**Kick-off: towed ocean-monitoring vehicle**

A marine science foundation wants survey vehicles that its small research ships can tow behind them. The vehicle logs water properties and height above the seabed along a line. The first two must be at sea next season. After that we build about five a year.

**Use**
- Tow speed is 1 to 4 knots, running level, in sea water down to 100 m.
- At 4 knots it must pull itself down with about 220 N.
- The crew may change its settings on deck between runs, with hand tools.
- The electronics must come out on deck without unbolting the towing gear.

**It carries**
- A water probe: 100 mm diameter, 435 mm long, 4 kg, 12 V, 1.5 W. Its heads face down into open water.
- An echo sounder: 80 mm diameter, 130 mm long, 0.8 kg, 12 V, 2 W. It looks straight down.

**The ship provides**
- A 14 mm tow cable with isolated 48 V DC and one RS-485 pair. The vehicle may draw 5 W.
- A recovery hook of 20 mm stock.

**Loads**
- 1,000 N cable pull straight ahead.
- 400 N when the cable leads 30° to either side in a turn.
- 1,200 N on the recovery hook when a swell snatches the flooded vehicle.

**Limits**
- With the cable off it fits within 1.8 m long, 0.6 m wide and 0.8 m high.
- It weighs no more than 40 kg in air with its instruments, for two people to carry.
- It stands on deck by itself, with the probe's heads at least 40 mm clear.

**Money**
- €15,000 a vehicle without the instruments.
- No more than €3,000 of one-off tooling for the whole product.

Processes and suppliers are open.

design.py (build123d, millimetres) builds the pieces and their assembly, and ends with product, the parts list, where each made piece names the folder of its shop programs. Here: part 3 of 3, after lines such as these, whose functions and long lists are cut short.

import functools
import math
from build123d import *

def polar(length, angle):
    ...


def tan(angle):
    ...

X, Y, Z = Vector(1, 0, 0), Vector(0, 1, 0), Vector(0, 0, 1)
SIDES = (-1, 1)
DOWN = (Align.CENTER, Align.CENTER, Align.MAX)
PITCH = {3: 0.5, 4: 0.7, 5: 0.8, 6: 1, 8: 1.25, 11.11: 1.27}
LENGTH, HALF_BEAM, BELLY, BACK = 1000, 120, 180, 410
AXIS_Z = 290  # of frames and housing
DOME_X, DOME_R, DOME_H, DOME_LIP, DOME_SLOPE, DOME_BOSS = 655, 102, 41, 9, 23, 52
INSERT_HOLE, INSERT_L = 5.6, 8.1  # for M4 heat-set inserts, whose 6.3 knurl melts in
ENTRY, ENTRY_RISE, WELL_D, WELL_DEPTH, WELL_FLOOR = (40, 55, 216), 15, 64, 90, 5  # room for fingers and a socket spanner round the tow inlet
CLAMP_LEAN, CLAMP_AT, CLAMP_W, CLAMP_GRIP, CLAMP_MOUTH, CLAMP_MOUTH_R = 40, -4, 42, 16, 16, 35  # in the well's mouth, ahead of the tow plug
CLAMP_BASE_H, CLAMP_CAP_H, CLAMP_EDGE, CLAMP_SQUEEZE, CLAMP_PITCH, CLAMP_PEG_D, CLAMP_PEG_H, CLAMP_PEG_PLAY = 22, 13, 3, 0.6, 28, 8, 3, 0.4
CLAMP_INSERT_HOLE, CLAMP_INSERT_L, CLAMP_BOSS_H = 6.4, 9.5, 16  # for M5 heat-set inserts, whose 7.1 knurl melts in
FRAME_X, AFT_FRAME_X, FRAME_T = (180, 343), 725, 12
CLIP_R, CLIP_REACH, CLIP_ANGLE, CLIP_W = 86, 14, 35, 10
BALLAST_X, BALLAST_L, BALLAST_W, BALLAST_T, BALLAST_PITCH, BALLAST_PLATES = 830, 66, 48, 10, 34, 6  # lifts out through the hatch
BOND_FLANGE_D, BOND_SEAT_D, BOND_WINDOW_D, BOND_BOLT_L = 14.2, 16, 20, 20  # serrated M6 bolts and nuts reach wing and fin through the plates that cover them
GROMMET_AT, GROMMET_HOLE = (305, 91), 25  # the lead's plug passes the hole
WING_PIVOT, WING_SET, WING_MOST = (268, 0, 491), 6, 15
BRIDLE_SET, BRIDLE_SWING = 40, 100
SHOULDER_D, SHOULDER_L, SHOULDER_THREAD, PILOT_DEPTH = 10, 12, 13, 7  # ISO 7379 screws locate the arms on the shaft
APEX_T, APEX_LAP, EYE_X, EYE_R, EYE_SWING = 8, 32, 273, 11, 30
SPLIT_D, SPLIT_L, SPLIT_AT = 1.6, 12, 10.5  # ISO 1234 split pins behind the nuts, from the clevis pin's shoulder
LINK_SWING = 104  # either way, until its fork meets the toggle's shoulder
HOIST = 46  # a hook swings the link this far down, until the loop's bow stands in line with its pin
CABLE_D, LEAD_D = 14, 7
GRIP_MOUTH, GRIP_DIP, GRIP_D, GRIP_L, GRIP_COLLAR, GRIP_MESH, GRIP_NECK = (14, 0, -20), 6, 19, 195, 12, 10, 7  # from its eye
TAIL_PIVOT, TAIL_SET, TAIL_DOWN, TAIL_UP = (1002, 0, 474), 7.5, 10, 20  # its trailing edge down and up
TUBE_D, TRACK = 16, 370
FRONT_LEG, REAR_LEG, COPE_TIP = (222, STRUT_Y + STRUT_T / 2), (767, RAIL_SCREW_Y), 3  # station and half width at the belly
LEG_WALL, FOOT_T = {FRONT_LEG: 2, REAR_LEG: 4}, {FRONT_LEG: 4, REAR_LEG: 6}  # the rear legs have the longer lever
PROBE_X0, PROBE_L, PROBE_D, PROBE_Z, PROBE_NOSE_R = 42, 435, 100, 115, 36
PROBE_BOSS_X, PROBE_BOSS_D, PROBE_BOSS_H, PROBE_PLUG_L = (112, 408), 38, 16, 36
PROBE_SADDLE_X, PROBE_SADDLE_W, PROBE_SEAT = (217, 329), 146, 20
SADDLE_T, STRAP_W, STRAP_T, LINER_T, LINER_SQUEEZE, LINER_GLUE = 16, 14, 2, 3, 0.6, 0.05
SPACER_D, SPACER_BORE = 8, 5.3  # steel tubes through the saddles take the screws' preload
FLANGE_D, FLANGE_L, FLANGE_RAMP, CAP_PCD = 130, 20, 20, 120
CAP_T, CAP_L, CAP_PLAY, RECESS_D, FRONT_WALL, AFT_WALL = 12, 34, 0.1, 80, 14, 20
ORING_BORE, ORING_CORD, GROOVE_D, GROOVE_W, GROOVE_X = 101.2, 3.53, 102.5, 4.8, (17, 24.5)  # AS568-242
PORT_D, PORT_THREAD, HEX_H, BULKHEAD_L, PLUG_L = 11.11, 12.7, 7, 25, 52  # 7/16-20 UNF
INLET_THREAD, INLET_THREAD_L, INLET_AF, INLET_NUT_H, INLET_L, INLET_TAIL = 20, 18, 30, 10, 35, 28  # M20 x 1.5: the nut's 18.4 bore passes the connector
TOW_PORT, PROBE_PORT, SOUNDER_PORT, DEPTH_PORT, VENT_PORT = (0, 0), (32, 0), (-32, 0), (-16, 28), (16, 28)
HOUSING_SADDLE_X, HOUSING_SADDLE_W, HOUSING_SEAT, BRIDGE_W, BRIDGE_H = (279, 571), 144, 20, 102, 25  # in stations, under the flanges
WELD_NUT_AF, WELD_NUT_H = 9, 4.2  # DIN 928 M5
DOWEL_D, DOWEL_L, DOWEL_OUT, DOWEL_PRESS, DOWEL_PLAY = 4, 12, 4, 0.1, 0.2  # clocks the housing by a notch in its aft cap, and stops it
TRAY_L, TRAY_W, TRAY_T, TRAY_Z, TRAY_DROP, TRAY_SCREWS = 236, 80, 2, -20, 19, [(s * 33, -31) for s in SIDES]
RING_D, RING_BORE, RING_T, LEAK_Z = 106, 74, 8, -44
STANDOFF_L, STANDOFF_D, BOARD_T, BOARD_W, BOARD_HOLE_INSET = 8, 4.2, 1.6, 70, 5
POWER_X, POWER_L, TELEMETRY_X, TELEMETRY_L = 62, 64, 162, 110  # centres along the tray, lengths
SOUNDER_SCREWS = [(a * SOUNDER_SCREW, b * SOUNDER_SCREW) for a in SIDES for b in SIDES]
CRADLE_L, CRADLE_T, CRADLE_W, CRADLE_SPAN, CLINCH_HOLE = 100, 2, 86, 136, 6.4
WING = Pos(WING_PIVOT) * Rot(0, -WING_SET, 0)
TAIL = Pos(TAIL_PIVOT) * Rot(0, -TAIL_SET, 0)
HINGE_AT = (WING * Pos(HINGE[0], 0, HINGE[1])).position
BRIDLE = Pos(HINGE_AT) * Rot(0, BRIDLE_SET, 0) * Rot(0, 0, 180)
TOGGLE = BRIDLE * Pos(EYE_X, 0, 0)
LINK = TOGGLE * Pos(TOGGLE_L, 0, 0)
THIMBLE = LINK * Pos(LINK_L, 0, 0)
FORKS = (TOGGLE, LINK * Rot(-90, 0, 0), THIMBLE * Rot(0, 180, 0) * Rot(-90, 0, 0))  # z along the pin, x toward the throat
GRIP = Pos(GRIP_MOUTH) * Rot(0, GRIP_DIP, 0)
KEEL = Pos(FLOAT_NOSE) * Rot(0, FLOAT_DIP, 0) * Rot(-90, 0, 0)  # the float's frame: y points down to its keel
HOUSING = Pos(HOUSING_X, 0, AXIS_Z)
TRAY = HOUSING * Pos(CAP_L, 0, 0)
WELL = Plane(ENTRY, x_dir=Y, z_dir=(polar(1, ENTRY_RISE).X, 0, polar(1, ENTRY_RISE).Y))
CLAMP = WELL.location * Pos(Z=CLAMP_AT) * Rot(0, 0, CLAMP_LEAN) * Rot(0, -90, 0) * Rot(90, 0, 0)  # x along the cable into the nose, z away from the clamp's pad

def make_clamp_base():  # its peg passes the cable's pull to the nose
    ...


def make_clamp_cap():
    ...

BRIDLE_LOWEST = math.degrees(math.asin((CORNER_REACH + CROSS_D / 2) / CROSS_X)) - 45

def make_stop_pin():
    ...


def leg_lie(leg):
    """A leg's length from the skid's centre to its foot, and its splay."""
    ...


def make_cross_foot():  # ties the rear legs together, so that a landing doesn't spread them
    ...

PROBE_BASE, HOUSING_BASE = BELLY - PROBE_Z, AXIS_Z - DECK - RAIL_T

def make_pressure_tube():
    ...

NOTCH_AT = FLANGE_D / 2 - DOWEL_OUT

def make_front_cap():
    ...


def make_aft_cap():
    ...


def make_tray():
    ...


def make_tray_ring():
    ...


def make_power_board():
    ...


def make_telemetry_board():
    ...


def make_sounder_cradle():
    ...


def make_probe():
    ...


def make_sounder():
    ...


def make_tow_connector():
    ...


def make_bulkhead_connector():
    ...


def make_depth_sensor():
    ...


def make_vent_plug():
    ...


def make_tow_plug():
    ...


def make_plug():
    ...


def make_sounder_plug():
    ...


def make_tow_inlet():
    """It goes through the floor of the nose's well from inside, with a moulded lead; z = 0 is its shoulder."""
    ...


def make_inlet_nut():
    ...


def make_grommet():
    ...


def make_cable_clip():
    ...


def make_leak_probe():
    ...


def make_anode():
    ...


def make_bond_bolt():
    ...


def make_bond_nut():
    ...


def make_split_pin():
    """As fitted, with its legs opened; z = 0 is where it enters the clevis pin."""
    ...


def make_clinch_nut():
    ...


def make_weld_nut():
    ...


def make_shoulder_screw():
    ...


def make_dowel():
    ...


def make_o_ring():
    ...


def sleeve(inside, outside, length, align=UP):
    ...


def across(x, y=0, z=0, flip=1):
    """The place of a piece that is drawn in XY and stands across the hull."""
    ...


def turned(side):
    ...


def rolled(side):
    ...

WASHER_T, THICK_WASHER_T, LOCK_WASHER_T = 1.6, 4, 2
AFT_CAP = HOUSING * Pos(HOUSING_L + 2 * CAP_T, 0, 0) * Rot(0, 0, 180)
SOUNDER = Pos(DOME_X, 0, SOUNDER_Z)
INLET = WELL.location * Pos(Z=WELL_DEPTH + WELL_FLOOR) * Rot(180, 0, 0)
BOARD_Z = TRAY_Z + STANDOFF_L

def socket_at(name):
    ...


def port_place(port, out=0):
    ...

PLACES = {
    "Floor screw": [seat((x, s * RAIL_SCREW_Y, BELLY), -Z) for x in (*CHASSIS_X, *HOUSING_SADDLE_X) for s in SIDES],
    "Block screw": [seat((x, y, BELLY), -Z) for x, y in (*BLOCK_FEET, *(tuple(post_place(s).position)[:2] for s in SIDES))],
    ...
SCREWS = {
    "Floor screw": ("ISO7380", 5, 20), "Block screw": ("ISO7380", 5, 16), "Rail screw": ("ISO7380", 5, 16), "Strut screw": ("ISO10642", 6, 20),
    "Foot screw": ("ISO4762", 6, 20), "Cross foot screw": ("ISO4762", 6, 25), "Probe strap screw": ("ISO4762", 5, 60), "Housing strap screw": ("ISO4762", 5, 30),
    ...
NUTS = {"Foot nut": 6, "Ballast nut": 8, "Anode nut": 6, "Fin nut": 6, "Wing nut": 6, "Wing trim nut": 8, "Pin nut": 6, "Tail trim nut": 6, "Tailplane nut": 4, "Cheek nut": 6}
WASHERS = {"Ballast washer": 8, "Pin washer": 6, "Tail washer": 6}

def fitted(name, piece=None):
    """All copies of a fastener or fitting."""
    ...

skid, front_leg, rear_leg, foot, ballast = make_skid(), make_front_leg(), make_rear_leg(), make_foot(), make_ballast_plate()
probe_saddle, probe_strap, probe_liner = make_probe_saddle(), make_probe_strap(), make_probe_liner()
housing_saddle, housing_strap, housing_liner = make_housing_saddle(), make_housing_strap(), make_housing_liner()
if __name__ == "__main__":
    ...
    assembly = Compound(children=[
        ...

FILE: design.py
        *[Pos(REAR_LEG[0], s * TRACK / 2, TUBE_D / 2) * turned(-s) * Rot(leg_lie(REAR_LEG)[1], 0, 0) * rear_leg for s in SIDES],  # Rear leg
        *[Pos(FRONT_LEG[0], s * FRONT_LEG[1], BELLY - FOOT_T[FRONT_LEG]) * turned(s) * foot for s in SIDES],  # Foot
        Pos(Z=BELLY - FOOT_T[REAR_LEG]) * make_cross_foot(),  # Cross foot-1
        Pos(PROBE_X0, 0, PROBE_Z) * make_probe(),  # Probe-1
        *[across(x - SADDLE_T / 2, z=PROBE_Z) * probe_saddle for x in PROBE_SADDLE_X],  # Probe saddle
        *[across(x, z=PROBE_Z) * probe_strap for x in PROBE_SADDLE_X],  # Probe strap
        *[across(x, z=PROBE_Z) * probe_liner for x in PROBE_SADDLE_X],  # Probe liner
        *[across(x + SADDLE_T / 2, z=AXIS_Z, flip=-1) * Rot(0, 180, 0) * housing_saddle for x in HOUSING_SADDLE_X],  # Housing saddle
        *[across(x, z=AXIS_Z, flip=-1) * housing_strap for x in HOUSING_SADDLE_X],  # Housing strap
        *[across(x, z=AXIS_Z, flip=-1) * housing_liner for x in HOUSING_SADDLE_X],  # Housing liner
        Pos(HOUSING_SADDLE_X[1], 0, AXIS_Z - NOTCH_AT - DOWEL_L) * make_dowel(),  # Dowel-1
        HOUSING * Pos(X=CAP_T) * make_pressure_tube(),  # Pressure tube-1
        HOUSING * make_front_cap(),  # Front cap-1
        AFT_CAP * make_aft_cap(),  # Aft cap-1
        TRAY * make_tray(),  # Tray-1
        TRAY * across(TRAY_L) * make_tray_ring(),  # Tray ring-1
        TRAY * Pos(POWER_X, 0, BOARD_Z) * make_power_board(),  # Power board-1
        TRAY * Pos(TELEMETRY_X, 0, BOARD_Z) * make_telemetry_board(),  # Telemetry board-1
        TRAY * across(TRAY_L - 4, z=LEAK_Z) * make_leak_probe(),  # Leak probe-1
        port_place(DEPTH_PORT) * make_depth_sensor(),  # Depth sensor-1
        port_place(VENT_PORT) * make_vent_plug(),  # Vent plug-1
        SOUNDER * make_sounder_cradle(),  # Sounder cradle-1
        SOUNDER * Pos(Z=-CRADLE_T) * make_sounder(),  # Echo sounder-1
        SOUNDER * Pos(Z=BULKHEAD_L - CRADLE_T) * make_sounder_plug(),  # Sounder plug-1
        port_place(TOW_PORT) * make_tow_connector(),  # Tow connector-1
        INLET * make_tow_inlet(),  # Tow inlet-1
        INLET * Pos(Z=WELL_FLOOR) * make_inlet_nut(),  # Inlet nut-1
        CLAMP * make_clamp_base(),  # Clamp base-1
        CLAMP * rolled(-1) * make_clamp_cap(),  # Clamp cap-1
        Pos(*GROMMET_AT, BELLY) * make_grommet(),  # Grommet-1
        *fitted("Bulkhead connector", make_bulkhead_connector()),  # Bulkhead connector
        *fitted("Plug", make_plug()),  # Plug
        *fitted("Tow plug", make_tow_plug()),  # Tow plug
        *fitted("O-ring", make_o_ring()),  # O-ring
        *fitted("Stop pin", make_stop_pin()),  # Stop pin
        *fitted("Anode", make_anode()),  # Anode
        *fitted("Cable clip", make_cable_clip()),  # Cable clip
        *fitted("Standoff", sleeve(3, STANDOFF_D, STANDOFF_L)),  # Standoff
        *fitted("Dome insert", sleeve(4, INSERT_HOLE, INSERT_L, DOWN)),  # Dome insert
        *fitted("Clamp insert", sleeve(5, CLAMP_INSERT_HOLE, CLAMP_INSERT_L, DOWN)),  # Clamp insert
        *fitted("Split pin", make_split_pin()),  # Split pin
        *fitted("Probe spacer", sleeve(SPACER_BORE, SPACER_D, PROBE_BASE - PROBE_SEAT)),  # Probe spacer
        *fitted("Trim washer", sleeve(8.4, 21, THICK_WASHER_T)),  # Trim washer
        *fitted("Floor screw"),  # Floor screw
        *fitted("Block screw"),  # Block screw
        *fitted("Rail screw"),  # Rail screw
        *fitted("Strut screw"),  # Strut screw
        *fitted("Foot screw"),  # Foot screw
        *fitted("Cross foot screw"),  # Cross foot screw
        *fitted("Probe strap screw"),  # Probe strap screw
        *fitted("Housing strap screw"),  # Housing strap screw
        *fitted("Ballast bolt"),  # Ballast bolt
        *fitted("Anode bolt"),  # Anode bolt
        *fitted("Anode screw"),  # Anode screw
        *fitted("Stern screw"),  # Stern screw
        *fitted("Fin bolt"),  # Fin bolt
        *fitted("Cradle screw"),  # Cradle screw
        *fitted("Sounder screw"),  # Sounder screw
        *fitted("Nose screw"),  # Nose screw
        *fitted("Skin screw"),  # Skin screw
        *fitted("Short skin screw"),  # Short skin screw
        *fitted("Panel screw"),  # Panel screw
        *fitted("Dome screw"),  # Dome screw
        *fitted("Wing bolt"),  # Wing bolt
        *fitted("Wing trim bolt"),  # Wing trim bolt
        *fitted("Tie screw"),  # Tie screw
        *fitted("Bridle bolt", make_shoulder_screw()),  # Bridle bolt
        *fitted("Tail trim bolt"),  # Tail trim bolt
        *fitted("Tailplane screw"),  # Tailplane screw
        *fitted("Cheek bolt"),  # Cheek bolt
        *fitted("Keel screw"),  # Keel screw
        *fitted("Float screw"),  # Float screw
        *fitted("Cap screw"),  # Cap screw
        *fitted("Tray screw"),  # Tray screw
        *fitted("Ring screw"),  # Ring screw
        *fitted("Leak probe screw"),  # Leak probe screw
        *fitted("Board screw"),  # Board screw
        *fitted("Clip screw"),  # Clip screw
        *fitted("Clamp screw"),  # Clamp screw
        *fitted("Bond bolt", make_bond_bolt()),  # Bond bolt
        *fitted("Bond nut", make_bond_nut()),  # Bond nut
        *fitted("Foot nut"),  # Foot nut
        *fitted("Ballast nut"),  # Ballast nut
        *fitted("Anode nut"),  # Anode nut
        *fitted("Fin nut"),  # Fin nut
        *fitted("Cradle nut", make_clinch_nut()),  # Cradle nut
        *fitted("Probe nut", make_clinch_nut()),  # Probe nut
        *fitted("Strap nut", make_weld_nut()),  # Strap nut
        *fitted("Wing nut"),  # Wing nut
        *fitted("Wing trim nut"),  # Wing trim nut
        *fitted("Pin nut"),  # Pin nut
        *fitted("Tail trim nut"),  # Tail trim nut
        *fitted("Tailplane nut"),  # Tailplane nut
        *fitted("Cheek nut"),  # Cheek nut
        *fitted("Ballast washer"),  # Ballast washer
        *fitted("Bridle washer", sleeve(10.7, 21, LOCK_WASHER_T)),  # Bridle washer
        *fitted("Probe washer", sleeve(5.4, 9, LOCK_WASHER_T)),  # Probe washer
        *fitted("Pin washer"),  # Pin washer
        *fitted("Tail washer"),  # Tail washer
    ])

    def each(name, count=None, first=1):
        return [f"{name}-{k}" for k in range(first, first + (count or len(PLACES[name])))]

    def put(copies, way=Z, travel=300):
        return {"put": copies.split(", ") if isinstance(copies, str) else copies, "from": list(way), "travel": travel}

    def drive(name, which=slice(None), travel=45):
        """Steps that bring fasteners in along their axes."""
        ways = {}
        for copy, place in list(zip(each(name), PLACES[name]))[which]:
            ways.setdefault(tuple(round(v, 5) for v in place.z_axis.direction), []).append(copy)
        return [put(copies, way, travel) for way, copies in ways.items()]

    def way(frame, direction):
        return (frame * Pos(direction)).position - frame.position

    def on(body, frame, at, direction):
        return [body, list((frame * Pos(at)).position), list(way(frame, direction))]

    def made(material, finish, *names):
        return {name: {"folder": name.lower().replace(" ", "_"), "material": material, "finish": finish} for name in names}

    def thread(d, start, end, male=False, pitch=None):
        return {"male": male, "d": d, "pitch": pitch or PITCH[d], "from": list(start), "to": list(end)}

    def runner(k):
        legs = [put(f"{name}-{k}", (0, -SIDES[k - 1] * tan(leg_lie(leg)[1]), 1), 40) for name, leg in (("Front leg", FRONT_LEG), ("Rear leg", REAR_LEG))]
        return {"group": f"runner {k}", "steps": [{"put": [f"Skid-{k}"]}, *legs, put(f"Foot-{k}", Z, 40)]}

    def pinned(k):
        which = slice(k - 1, k)
        return [put(f"Clevis pin-{k}", way(FORKS[k - 1], Z), 40), *drive("Pin washer", which), *drive("Pin nut", which), {"put": [f"Split pin-{k}"], "in_place": "opened"}]

    STEEL, PLATE, SHEET, WHITE, DARK, GREY = "stainless steel 316", "aluminium 6061-T6", "aluminium 5052-H32", "white paint", "#4c5674 anodised aluminium", "anodised aluminium"
    LOWER_RAILS, UPPER_RAILS = ("Left rail-1", "Right rail-1"), ("Right rail-2", "Left rail-2")
    PIN_SET = "Clevis pin", "Pin washer", "Pin nut", "Split pin"
    PORT_THREADS = [thread(PORT_D, (0, 0, 0), (0, 0, -PORT_THREAD), male=True)]
    BRIDLE_DOWN = BRIDLE_LOWEST - WING_SET - BRIDLE_SET
    lead_y, lead_z, _ = polar(CLIP_R - CLIP_REACH, CLIP_ANGLE)
    over_y, over_z, _ = polar(FLANGE_D / 2 + 2 * LEAD_D, CLIP_ANGLE)  # where the leads pass the housing's straps
    plug_x, wire_z = -BULKHEAD_L - PLUG_L, BOARD_Z + BOARD_T + 10

    product = {
        "name": "Towed ocean-monitoring vehicle",
        "yearly": 5,
        "pieces": {
            **made(SHEET, WHITE, "Floor"),
            **made("aluminium 6063-T6", GREY, "Right rail", "Left rail"),
            **made(PLATE, GREY, "Main frame", "Aft frame"),
            **made(PLATE, DARK, "Port strut", "Starboard strut", "Fin", "Pressure tube", "Front cap", "Aft cap"),
            **made(PLATE, WHITE, "Wing", "Tailplane"),
            **made(SHEET, GREY, "Stern plate", "Sounder cradle"),
            **made(SHEET, "aluminium", "Tray"),
            **made(SHEET, DARK, "Port wing cleat", "Starboard wing cleat", "Port tail cleat", "Starboard tail cleat"),
            **made(STEEL, "stainless steel", "Ballast plate", "Port hinge bracket", "Starboard hinge bracket", "Stop pin", "Tie rod", "Hinge shaft", "Bridle arm", "Cross rod", "Apex plate"),
            **made(STEEL, "stainless steel", "Toggle", "Tow link", "Clevis pin", "Loop", "Tail cheek", "Spine", "Skid", "Front leg", "Rear leg", "Foot", "Cross foot", "Probe strap", "Housing strap"),
            **made("acetal (POM)", "white plastic", "Skin post", "Stern block", "Hinge bush", "Housing saddle", "Tray ring"),
            **made("acetal (POM)", "black plastic", "Probe saddle"),
            **made("ASA", "white plastic", "Port skin", "Starboard skin", "Deck rim", "Top panel"),
            **made("PA12", WHITE, "Nose", "Clamp base", "Clamp cap"),
            **made("PA12", "#f4e81e paint", "Dome"),
            **made("foam", WHITE, "Float"),
            **made("foam", "#e0a040 plastic", "Foam block"),
            **made("PVC", "white plastic", "Float tip", "Float keel"),
            **made("rubber EPDM", "black rubber", "Probe liner", "Housing liner"),
            **made("FR4", "green plastic", "Power board", "Telemetry board"),
            "Probe": {"bought": "CTD and fluorescence probe 12 V 1.5 W, RS-485, 100 m, with its plug", "finish": "black plastic", "material": "PVC", "grams": 4000},
            "Echo sounder": {"bought": "echo sounder 200 kHz 12 V 2 W, RS-485, 100 m, with a 4-pin connector", "finish": "black plastic", "material": "acetal (POM)", "grams": 800,
                             "threads": [thread(5, (x, y, 0), (x, y, -12)) for x, y in SOUNDER_SCREWS]},
            "Grip": {"bought": "lace-up stainless cable grip for 14 mm cable, with offset thimble eye, 8 kN", "finish": "stainless steel", "material": STEEL, "grams": 90},
            "Tape band": {"bought": "self-amalgamating tape, 29 wide", "finish": "black rubber", "material": "rubber EPDM", "grams": 5},
            "Tow inlet": {"bought": "wet-mate bulkhead connector, 6 pins, 300 V 5 A, M20x1.5 for rear mounting, with a moulded lead", "finish": "stainless steel", "material": STEEL, "grams": 120,
                          "threads": [thread(INLET_THREAD, (0, 0, 0), (0, 0, INLET_THREAD_L), True, 1.5)]},
            "Inlet nut": {"bought": "ISO4035 M20x1.5", "material": STEEL, "finish": "stainless steel"},
            "Tow connector": {"bought": "wet-mate bulkhead connector, 6 pins, 300 V 5 A, 7/16-20 UNF, with face seal", "finish": "stainless steel", "material": STEEL, "grams": 40, "threads": PORT_THREADS},
            "Tow plug": {"bought": "wet-mate in-line plug, 6 sockets, keyed, with locking sleeve", "finish": "black plastic", "material": "acetal (POM)", "grams": 25},
            "Bulkhead connector": {"bought": "wet-mate bulkhead connector, 4 sockets, 300 V 5 A, 7/16-20 UNF, with face seal", "finish": "stainless steel", "material": STEEL, "grams": 40, "threads": PORT_THREADS},
            "Plug": {"bought": "wet-mate in-line plug, 4 pins, keyed, with locking sleeve", "finish": "#c0281e plastic", "material": "acetal (POM)", "grams": 25},
            "Sounder plug": {"bought": "wet-mate in-line plug, 4 sockets, keyed, with locking sleeve", "finish": "#c0281e plastic", "material": "acetal (POM)", "grams": 25},
            "Depth sensor": {"bought": "pressure sensor 20 bar 3.3 V I2C, 7/16-20 UNF, with face seal", "finish": "stainless steel", "material": STEEL, "grams": 45, "threads": PORT_THREADS},
            "Vent plug": {"bought": "vent plug 7/16-20 UNF, with face seal", "finish": "stainless steel", "material": STEEL, "grams": 28, "threads": PORT_THREADS},
            "Leak probe": {"bought": "leak probe, two electrodes", "finish": "#2050c0 plastic", "material": "ABS", "grams": 2},
            "Grommet": {"bought": "split grommet 8 x 25 x 4", "finish": "black rubber", "material": "rubber EPDM", "grams": 5},
            "Cable clip": {"bought": "P-clip for 7 mm cable", "finish": "black plastic", "material": "PA6", "grams": 1},
            "Anode": {"bought": "zinc disc anode 40 x 10", "finish": "zinc", "material": "zinc", "grams": 70},
            "O-ring": {"bought": f"ORING {ORING_BORE}x{ORING_CORD}", "material": "rubber NBR"},
            "Standoff": {"bought": f"STANDOFF M3x{STANDOFF_L}"},
            "Cradle nut": {"bought": "CLINCH M5", "material": STEEL, "finish": "stainless steel"},
            "Probe nut": {"bought": "CLINCH M5", "material": STEEL, "finish": "stainless steel"},
            "Strap nut": {"bought": "DIN 928 M5 square weld nut", "finish": "stainless steel", "material": STEEL, "grams": 2, "threads": [thread(5, (0, 0, 0), (0, 0, WELD_NUT_H))]},
            "Probe spacer": {"bought": f"spacer tube {SPACER_D} x {SPACER_BORE} x {PROBE_BASE - PROBE_SEAT}", "finish": "stainless steel", "material": STEEL, "grams": 10},
            "Dowel": {"bought": f"ISO2338 {DOWEL_D}x{DOWEL_L}", "material": STEEL, "finish": "stainless steel"},
            "Dome insert": {"bought": f"heat-set insert M4 x {INSERT_L}, 6.3 over the knurl, for a {INSERT_HOLE} hole", "finish": "stainless steel", "material": STEEL, "grams": 1,
                            "threads": [thread(4, (0, 0, 0), (0, 0, -INSERT_L))]},
            "Clamp insert": {"bought": f"heat-set insert M5 x {CLAMP_INSERT_L}, 7.1 over the knurl, for a {CLAMP_INSERT_HOLE} hole", "finish": "stainless steel", "material": STEEL,
                             "threads": [thread(5, (0, 0, 0), (0, 0, -CLAMP_INSERT_L))]},
            "Split pin": {"bought": f"ISO 1234 split pin {SPLIT_D} x {SPLIT_L}", "finish": "stainless steel", "material": STEEL, "flexible": True},
            "Bond bolt": {"bought": f"DIN 6921 serrated flange bolt M6 x {BOND_BOLT_L}", "finish": "stainless steel", "material": STEEL, "grams": 8,
                          "threads": [thread(6, (0, 0, 0), (0, 0, -BOND_BOLT_L), male=True)]},
            "Bond nut": {"bought": "DIN 6923 serrated flange nut M6", "finish": "stainless steel", "material": STEEL, "grams": 3, "threads": [thread(6, (0, 0, 0), (0, 0, 6))]},
            "Bridle bolt": {"bought": f"ISO 7379 shoulder screw {SHOULDER_D} x {SHOULDER_L}, M8", "finish": "stainless steel", "material": STEEL, "grams": 22,
                            "threads": [thread(8, (0, 0, -SHOULDER_L), (0, 0, -SHOULDER_L - SHOULDER_THREAD), male=True)]},
            "Bridle washer": {"bought": "DIN 25201 M10 wide wedge-locking washer pair", "finish": "stainless steel", "material": STEEL, "grams": 4},
            "Probe washer": {"bought": "DIN 25201 M5 wedge-locking washer pair", "finish": "stainless steel", "material": STEEL, "grams": 0.6},
            "Trim washer": {"bought": "DIN 7349 M8 thick washer", "finish": "stainless steel", "material": STEEL, "grams": 9},
            **{name: {"bought": f"{standard} M{d}x{length}", "material": STEEL, "finish": "blackened steel" if name == "Wing trim bolt" else "stainless steel"}
               for name, (standard, d, length) in SCREWS.items()},
            **{name: {"bought": f"ISO10511 M{d}", "material": STEEL, "finish": "stainless steel"} for name, d in NUTS.items()},
            **{name: {"bought": f"ISO7089 M{d}", "material": STEEL, "finish": "stainless steel"} for name, d in WASHERS.items()},
        },
        "bodies": {
            "hull": ["Floor-1"],
            "wing": ["Wing-1", "Port wing cleat-1", "Starboard wing cleat-1", "Port hinge bracket-1", "Starboard hinge bracket-1", "Tie rod-1",
                     *each("Hinge bush", 2), *each("Stop pin"), *each("Tie screw"), *each("Wing bolt"), *each("Wing nut"), "Anode-3", "Anode bolt-2", "Anode nut-2",
                     *each("Bond bolt", 2), *each("Bond nut", 2)],
            "bridle": ["Hinge shaft-1", *each("Bridle arm", 2), "Cross rod-1", "Apex plate-1", *each("Bridle washer"), *each("Bridle bolt")],
            "toggle": ["Toggle-1", *(f"{name}-1" for name in PIN_SET)],
            "link": ["Tow link-1", "Loop-1", *(copy for name in PIN_SET for copy in each(name, 2, 2))],
            "grip": ["Grip-1"],
            "tailplane": ["Tailplane-1", "Port tail cleat-1", "Starboard tail cleat-1", *each("Tailplane screw"), *each("Tailplane nut")],
        },
        # Screws in tapped metal take a medium threadlocker, which also seals the thread against the sea; the caps' screws and the ports take zinc anti-seize paste,
        # and the float's screws are set in epoxy. None is listed as a join
        "joins": [
            # TIG welds
            *([f"{leg}-{k}", other, "weld"] for k in (1, 2) for leg, foot in (("Front leg", f"Foot-{k}"), ("Rear leg", "Cross foot-1")) for other in (f"Skid-{k}", foot)),
            *([f"Bridle arm-{k}", other, "weld"] for k in (1, 2) for other in ("Cross rod-1", "Apex plate-1")),
            *([f"Tail cheek-{k}", "Spine-1", "weld"] for k in (1, 2)),
            *([f"Stop pin-{k}", f"{side} hinge bracket-1", "weld"] for k, side in ((1, "Port"), (2, "Starboard"))),
            ["Loop-1", "Tow link-1", "weld"],
            *([copy, f"Housing strap-{k // 2 + 1}", "weld"] for k, copy in enumerate(each("Strap nut"))),
            # solvent cement on the ASA, epoxy on the foam
            *([skin, other, "glue"] for k, skin in ((1, "Port skin-1"), (2, "Starboard skin-1")) for other in ("Deck rim-1", f"Foam block-{k}")),
            *([other, "Float-1", "glue"] for other in ("Float tip-1", "Float keel-1")),
            ["Tape band-1", "Float-1", "tie"],  # wound on under tension, and fused to itself
            # self-adhesive liners, squeezed by the straps; the probe's heads keep it from sliding out of them
            *([f"{name} liner-{k}", other, "glue"] for k in (1, 2) for name, other in (("Probe", "Probe-1"), ("Housing", f"Housing strap-{k}"))),
            *([f"Probe strap-{k}", f"Probe liner-{k}", "clamp"] for k in (1, 2)),
            *([f"Housing liner-{k}", held, "clamp"] for k, held in ((1, "Pressure tube-1"), (2, "Aft cap-1"))),
            ["Dowel-1", "Housing saddle-2", "press"],
            *([copy, LOWER_RAILS[k // 2], "press"] for k, copy in enumerate(each("Probe nut"))),
            *([copy, "Front cap-1" if k < 2 else "Aft cap-1", "press"] for k, copy in enumerate(each("O-ring"))),  # stretched into their grooves
            *([f"Hinge bush-{k}", f"{side} hinge bracket-1", "press"] for k, side in ((1, "Port"), (2, "Starboard"))),  # the arms keep them from creeping out
            *([copy, "Tray-1", "press"] for copy in each("Standoff")),
            *([copy, UPPER_RAILS[k // 2], "press"] for k, copy in enumerate(each("Cradle nut"))),
            *([copy, "Dome-1", "press"] for copy in each("Dome insert")),  # knurled and melted in
            *([copy, "Nose-1", "press"] for copy in each("Clamp insert")),
            # the plugs are pushed home, then held by their threaded sleeves
            *([copy, mate, "press"] for copy, mate in zip([*each("Tow plug"), *each("Plug"), "Sounder plug-1"], ["Tow connector-1", "Tow inlet-1", *each("Bulkhead connector"), "Echo sounder-1"])),
        ],
        "joints": [
            {"name": "wing incidence", "type": "hinge", "on": "hull", "moves": "wing", "at": WING_PIVOT, "axis": -Y, "range": [-WING_SET, WING_MOST - WING_SET], "holds_by": ["Port wing cleat-1", "Port strut-1"]},
            {"name": "bridle", "type": "hinge", "on": "wing", "moves": "bridle", "at": HINGE_AT, "axis": Y, "range": [BRIDLE_DOWN, BRIDLE_DOWN + BRIDLE_SWING], "holds_by": "posed"},  # the tow holds it up; on deck it lies on its stop
            # the pull of cable or hook keeps the toggle within this range; its fork has no stop there, and could swing to about 90
            {"name": "cable eye", "type": "hinge", "on": "bridle", "moves": "toggle", "at": TOGGLE.position, "axis": way(TOGGLE, Z), "range": [-EYE_SWING, EYE_SWING], "holds_by": "load"},
            {"name": "link swing", "type": "hinge", "on": "toggle", "moves": "link", "at": LINK.position, "axis": Y, "range": [-LINK_SWING, LINK_SWING], "holds_by": "posed"},  # the tow holds it out; on deck it drops onto the toggle
            {"name": "grip eye", "type": "hinge", "on": "link", "moves": "grip", "at": THIMBLE.position, "axis": Y, "slack": True},  # the thimble hangs loose on its pin
            {"name": "tailplane trim", "type": "hinge", "on": "hull", "moves": "tailplane", "at": TAIL_PIVOT, "axis": -Y, "range": [-TAIL_DOWN - TAIL_SET, TAIL_UP - TAIL_SET], "holds_by": ["Port tail cleat-1", "Fin-1"]},
        ],
        "stops": [
            *({"joint": "wing incidence", "at": at, "between": ["Port wing cleat-1", "Wing trim bolt-2"]} for at in (-WING_SET, WING_MOST - WING_SET)),
            *({"joint": "tailplane trim", "at": at - TAIL_SET, "between": ["Port tail cleat-1", "Tail trim bolt-2"]} for at in (-TAIL_DOWN, TAIL_UP)),
            {"joint": "bridle", "at": BRIDLE_DOWN, "between": ["Cross rod-1", "Port hinge bracket-1"]},
            {"joint": "bridle", "at": BRIDLE_DOWN + BRIDLE_SWING, "between": ["Bridle arm-2", "Stop pin-1"]},
            *({"joint": "link swing", "at": s * LINK_SWING, "between": ["Tow link-1", "Toggle-1"]} for s in SIDES),
        ],
        "drives": [],  # the ship tows it; wing and tailplane are set on deck
        "tools": [{"on": "Probe-1", "at": [PROBE_X0, 0, PROBE_Z], "payload_kg": 4}],  # the probe is itself the payload
        # Supply: 48 V DC, isolated, 1 A, from the deck unit, whose latching stop, earth-fault trip and leak alarm cut both poles. No axis has a motor.
        # The vehicle draws 0.1 A, and 0.15 A with both instruments at their limits.
        # Tow cable (48 V pair, RS-485 pair; two of six poles are spare) -> clamp -> tow inlet in the nose -> tow connector -> power board J1 -> fuse 0.25 A, reverse diode, surge clamp.
        # 12 V, 0.5 A converter: probe 0.13 A behind a current limiter of 0.18 A (telemetry board J2), echo sounder 0.17 A behind one of 0.22 A (J3),
        # each with the instrument RS-485 pair. A shorted lead folds its limiter back to 0.07 A or less, so the controller stays up and reports the fault.
        # Power board J2 -> telemetry board J1: 12 V, return and the ship's RS-485 pair. Each RS-485 pair has a TVS array at its socket on the telemetry board.
        # 3.3 V, 0.5 A converter on the telemetry board, 0.05 A: controller, line drivers, accelerometer, depth sensor (J4, I2C), leak probe (J5).
        # No plug fits another voltage: outside, 48 V has 6 poles and 12 V has 4; inside, 48 V is on JST VH, 12 V on XH and the depth sensor's 3.3 V on PH.
        "cables": [
            {"d": CABLE_D, "finish": "#14143c rubber", "through": [
                on("grip", THIMBLE * GRIP, (GRIP_L + 15, 0, 0), -X), on("grip", THIMBLE * GRIP, (4, 0, 0), -X),
                # the slack, enough for the bridle's whole swing
                ["bridle", (22, 50, 733), (0.25, 0.68, -0.69)],
                ["hull", (8, 203, 601), (-0.3, 0.6, -0.75)], ["hull", (-111, 292, 373), (-0.5, -0.1, -0.86)], ["hull", (-140, 177, 256), (0.15, -0.87, -0.47)],
                ["hull", (-60, 68, 203), (0.88, -0.42, -0.2)], on("hull", CLAMP, (-CLAMP_GRIP / 2 - CLAMP_MOUTH, 0, 0), X), on("hull", INLET, (0, 0, INLET_L + PLUG_L), -Z)]},
            # the inlet's lead has a spare turn, which lets the nose come off far enough to reach its plug
            {"d": LEAD_D, "finish": "black rubber", "through": [
                on("hull", INLET, (0, 0, -INLET_TAIL), -Z), ["hull", (185, 27, 254), -Y], ["hull", (157, -1, 252), -X], ["hull", (92, -8, 256), (-1, 0, 0.15)],
                ["hull", (52, -8, 300), Z], ["hull", (88, -4, 334), X], ["hull", (128, 0, 307), (0.7, 0, -0.7)], on("hull", HOUSING, (plug_x - 15, *TOW_PORT), X), on("hull", HOUSING, (plug_x, *TOW_PORT), X)]},
            {"d": LEAD_D, "finish": "black rubber", "through": [
                ["hull", (PROBE_X0 + PROBE_L + PROBE_PLUG_L, 0, PROBE_Z), X], ["hull", (556, 12, 80), (0, 0.4, -0.9)], ["hull", (510, 70, 42), (-0.9, 0.4, 0)],
                ["hull", (355, GROMMET_AT[1], 80), (-0.9, 0, 0.4)], ["hull", (*GROMMET_AT, BELLY - 15), Z], ["hull", (*GROMMET_AT, AXIS_Z), Z],
                ["hull", (HOUSING_SADDLE_X[0] - 15, over_y, AXIS_Z + over_z), -X], ["hull", (FRAME_X[0] + 22, lead_y, AXIS_Z + lead_z), -X], ["hull", (FRAME_X[0] - 15, lead_y, AXIS_Z + lead_z), -X],
                ["hull", (140, 45.5, 310.5), (0, -0.55, -0.83)], on("hull", HOUSING, (plug_x - 15, *PROBE_PORT), X), on("hull", HOUSING, (plug_x, *PROBE_PORT), X)]},
            {"d": LEAD_D, "finish": "black rubber", "through": [
                on("hull", SOUNDER, (0, 0, -plug_x - CRADLE_T), Z), ["hull", (DOME_X - 24, -4, BACK + 1), (-1, -0.2, 0)], ["hull", (DOME_X - 54, -22, 372), (-0.2, -0.45, -0.87)],
                ["hull", (HOUSING_SADDLE_X[1] - 15, -over_y, AXIS_Z + over_z), -X], ["hull", (FRAME_X[1], -lead_y, AXIS_Z + lead_z), -X],
                ["hull", (HOUSING_SADDLE_X[0], -over_y, AXIS_Z + over_z), -X], ["hull", (FRAME_X[0] + 22, -lead_y, AXIS_Z + lead_z), -X], ["hull", (FRAME_X[0] - 15, -lead_y, AXIS_Z + lead_z), -X],
                ["hull", (140, -45.5, 310.5), (0, 0.55, -0.83)], on("hull", HOUSING, (plug_x - 15, *SOUNDER_PORT), X), on("hull", HOUSING, (plug_x, *SOUNDER_PORT), X)]},
            *({"d": 3, "finish": colour, "through": [on("hull", HOUSING, (PORT_THREAD, *port), X), *(on("hull", TRAY, at, X) for at in via), on("hull", TRAY, (*socket, wire_z), -Z)]}
              for port, via, socket, colour in (
                  (TOW_PORT, [(POWER_X - 42, 0, 16)], socket_at("tow"), "red plastic"),
                  (PROBE_PORT, [(POWER_X - 30, 31, 20), (socket_at("probe")[0] - 16, 28, 20)], socket_at("probe"), "yellow plastic"),
                  (SOUNDER_PORT, [(POWER_X - 30, -31, 20), (socket_at("sounder")[0] - 16, -28, 20)], socket_at("sounder"), "blue plastic"),
                  (DEPTH_PORT, [(POWER_X, -16, 28), (socket_at("depth")[0] - 20, -22, 26)], socket_at("depth"), "green plastic"))),
            {"d": 3, "finish": "grey plastic", "through": [
                on("hull", TRAY, (*socket_at("out"), wire_z), Z), on("hull", TRAY, ((socket_at("out")[0] + socket_at("in")[0]) / 2, 0, wire_z + 15), X), on("hull", TRAY, (*socket_at("in"), wire_z), -Z)]},
            {"d": 2, "finish": "white plastic", "through": [
                on("hull", TRAY, (TRAY_L - 4, 8, LEAK_Z), -X), on("hull", TRAY, (TRAY_L - 22, 43, -22), Z), on("hull", TRAY, (TRAY_L - 24, 43, 2), Z), on("hull", TRAY, (*socket_at("leak"), wire_z), -Z)]},
        ],
        "order": [
            {"put": ["Floor-1"]},
            *({"group": f"lower rail {k}", "steps": [{"put": [rail]}, put(each("Probe nut", 2, 2 * k - 1), Z, 30)]} for k, rail in enumerate(LOWER_RAILS, 1)),
            put("@lower rail 1", Z, 40), put("@lower rail 2", Z, 40),
            put("Main frame-1, Main frame-2, Aft frame-1", Z, 60),
            *drive("Floor screw", slice(6)),
            put("Port strut-1", -Y, 40), put("Starboard strut-1", Y, 40), *drive("Strut screw"),
            runner(1), runner(2), {"group": "undercarriage", "steps": [{"put": ["Cross foot-1"]}, put("@runner 1", -Z, 40), put("@runner 2", -Z, 40)]},
            put("@undercarriage", -Z, 60), *drive("Foot screw"), *drive("Cross foot screw"), *drive("Foot nut"),
            *drive("Anode", slice(1)), *drive("Anode bolt", slice(1)), *drive("Anode nut", slice(1)),
            put(each("Housing saddle", 2)), *drive("Floor screw", slice(6, None)), put("Dowel-1", Z, 30),
            *({"group": f"strap {k}", "steps": [{"put": [f"Housing strap-{k}"]}, put(each("Strap nut", 2, 2 * k - 1), Z, 20), put(f"Housing liner-{k}", -Z, 100)]} for k in (1, 2)),
            put("@strap 1"), put("@strap 2"), *drive("Housing strap screw"),  # left slack until the housing is in
            put("Skin post-1, Skin post-2, Stern block-1"), *drive("Block screw"),
            put("Grommet-1"),
            {"group": "electronics", "steps": [
                {"put": ["Tray-1"]}, put(each("Standoff"), -Z, 30),
                put("Tray ring-1", X, 30), *drive("Ring screw"), put("Leak probe-1", -X, 30), *drive("Leak probe screw"),
                put("Front cap-1", -X, 40), *drive("Tray screw"),
                {"put": each("O-ring", 2), "from": list(X), "travel": 300},
                *drive("Bulkhead connector"), put("Tow connector-1, Depth sensor-1, Vent plug-1", -X, 45),
                put("Power board-1, Telemetry board-1", Z, 80), *drive("Board screw"),
            ]},
            {"group": "aft closure", "steps": [{"put": ["Aft cap-1"]}, put(each("O-ring", 2, 3), -X, 40), *drive("Anode", slice(1, 2)), *drive("Anode screw")]},
            {"group": "housing", "steps": [{"put": ["Pressure tube-1"]}, put("@aft closure", X, 40), put("@electronics", -X, 300), *drive("Cap screw")]},
            *drive("Cable clip", travel=30), *drive("Clip screw", travel=30),
            *({"group": f"upper rail {k}", "steps": [{"put": [rail]}, put(each("Cradle nut", 2, 2 * k - 1), -Z, 30)]} for k, rail in enumerate(UPPER_RAILS, 1)),
            put("@upper rail 1", Z, 60), put("@upper rail 2", Z, 60), *drive("Rail screw"),
            put("Stern plate-1", -Y, 100), put("Stern plate-2", Y, 100), *drive("Stern screw"),
            put("Fin-1", X, 80), *drive("Fin bolt"), *drive("Fin nut"), *drive("Bond bolt", slice(2, 4)), *drive("Bond nut", slice(2, 4)),
            {"group": "probe", "steps": [{"put": ["Probe-1"]}, {"put": each("Probe liner", 2), "in_place": "wound"}]},
            put(each("Probe saddle", 2), -Z, 60), *drive("Probe spacer", travel=60), {"put": ["@probe"], "path": [[0, 0, -35], [-520, 0, 0]]},
            put(each("Probe strap", 2), -Z, 80), *drive("Probe washer"), *drive("Probe strap screw", travel=70),
            {"group": "cover", "steps": [{"put": ["Deck rim-1"]}, put("Port skin-1, Starboard skin-1", -Z, 40), put(each("Foam block", 2), -Z, 240)]},
            put("@cover", Z, 420), *drive("Skin screw"), *drive("Short skin screw"),
            put("Port wing cleat-1, Starboard wing cleat-1", Z, 60), *drive("Wing trim bolt"), *drive("Trim washer"), *drive("Wing trim nut"),
            {"group": "wing", "steps": [{"put": ["Wing-1"]}, *drive("Anode", slice(2, 3)), *drive("Anode bolt", slice(1, 2)), *drive("Anode nut", slice(1, 2))]},
            put("@wing", way(WING, Z), 60),
            *({"group": f"{side} bracket", "steps": [{"put": [f"{side} hinge bracket-1"]}, put(f"Stop pin-{k}", out, 20), put(f"Hinge bush-{k}", out, 20)]}
              for k, side, out in ((1, "Port", -Y), (2, "Starboard", Y))),
            {"group": "brackets", "steps": [{"put": ["Tie rod-1"]}, put("@Port bracket", -Y, 30), put("@Starboard bracket", Y, 30), *drive("Tie screw")]},
            put("@brackets", way(WING, Z), 60), *drive("Wing bolt"), *drive("Wing nut"), *drive("Bond bolt", slice(2)), *drive("Bond nut", slice(2)),
            put("Hinge shaft-1", -Y, 270),
            {"group": "bridle", "steps": [{"put": ["Apex plate-1"]}, put("Bridle arm-1", Y, 40), put("Cross rod-1", way(BRIDLE, Z), 40), put("Bridle arm-2", -Y, 40)]},
            put("@bridle", way(BRIDLE, X), 120), *drive("Bridle washer"), *drive("Bridle bolt"),
            {"group": "link", "steps": [{"put": ["Tow link-1"]}, put("Loop-1", way(LINK, Z), 30)]},
            put("Toggle-1", way(LINK, X), 40), *pinned(1), put("@link", way(LINK, X), 40), *pinned(2),
            put("Port tail cleat-1", -Y, 30), put("Starboard tail cleat-1", Y, 30), *drive("Tail washer"), *drive("Tail trim bolt"), *drive("Tail trim nut"),
            put("Tailplane-1", way(TAIL, X), 130), *drive("Tailplane screw"), *drive("Tailplane nut"),
            {"group": "tail bracket", "steps": [{"put": ["Spine-1"]}, put(each("Tail cheek", 2), -Z, 40)]},
            {"group": "float", "steps": [
                {"put": ["Float-1"]}, put("Float keel-1", way(KEEL, Y), 60),
                put("Float tip-1", way(KEEL, X), 40), {"put": ["Tape band-1"], "in_place": "wound"},
                put("@tail bracket", -Z, 60), *drive("Keel screw", travel=70), *drive("Float screw"),
            ]},
            put("@float", Z, 80), *drive("Cheek bolt"), *drive("Cheek nut"),
            # sounder, ballast, lid, housing and nose go on last, and come off with the rest in place
            {"group": "sounder", "steps": [{"put": ["Sounder cradle-1"]}, put("Echo sounder-1", -Z, 60), *drive("Sounder screw"), put("Sounder plug-1", Z, 45)]},
            put("@sounder", Z, 300), *drive("Cradle screw"),
            *(put(copy) for copy in each("Ballast plate", BALLAST_PLATES)), *drive("Ballast bolt", travel=90), *drive("Ballast washer"), *drive("Ballast nut"),
            {"group": "lid", "steps": [{"put": ["Dome-1"]}, *drive("Dome insert"), put("Top panel-1", -Z, 30), *drive("Dome screw")]},
            {"put": ["@lid"], "path": [[0, 0, 28], [-780, 0, 0]]}, *drive("Panel screw"),
            put("@housing", -X, 450), *drive("Plug"), *drive("Tow plug", slice(1)),
            {"group": "bow", "steps": [{"put": ["Nose-1"]}, *drive("Clamp insert"), put("Tow inlet-1", WELL.z_dir, 130), put("Inlet nut-1", -WELL.z_dir, 130)]},
            put("@bow", -X, 60), *drive("Nose screw"),
            # the ship's cable: one pin, one plug and its clamp, whose base is slipped in under the cable
            put("Grip-1", way(LINK, X), 40), *pinned(3), *drive("Tow plug", slice(1, 2), 130),
            {"put": ["Clamp base-1"], "path": [list(way(CLAMP, Z * (CLAMP_PEG_H + 0.5))), list(way(CLAMP, X * -60))]}, put("Clamp cap-1", way(CLAMP, Z), 40), *drive("Clamp screw", travel=60),
        ],
        "show": [
            {"move": {"wing incidence": WING_MOST - WING_SET, "tailplane trim": TAIL_UP - TAIL_SET}, "seconds": 1},
            {"move": {"bridle": 25, "grip eye": 12}, "seconds": 1},
            {"move": {"cable eye": 20}, "seconds": 0.7},
            {"move": {"cable eye": -20, "bridle": 5, "grip eye": 0}, "seconds": 1},
            {"move": {"cable eye": 0, "bridle": -28, "grip eye": 20, "wing incidence": -WING_SET, "tailplane trim": -TAIL_SET}, "seconds": 1.3},
            {"move": {"bridle": 50, "link swing": -HOIST, "grip eye": 0}, "seconds": 1.2},  # hoisted by the loop
            {"move": {"bridle": 0, "link swing": 0, "wing incidence": 0, "tailplane trim": 0}, "seconds": 1},
        ],
        "spec": {
            "grams": 30000,
            # At 4 knots and full incidence wing and tailplane pull down 220 N, the tow is about 350 N, and 19 degrees of tailplane level it.
            # Hoisted full of water it weighs 600 N, and twice that when it is snatched out of a swell.
            "volts": 48, "watts": 5,
            "loads": [{"on": "Tow link-1", "newtons": 1000, "way": way(LINK, X)}, {"on": "Loop-1", "newtons": 1200, "way": way(LINK * Rot(0, -HOIST, 0), X)}, {"on": "Wing-1", "newtons": 220, "way": -Z}],
        },
    }
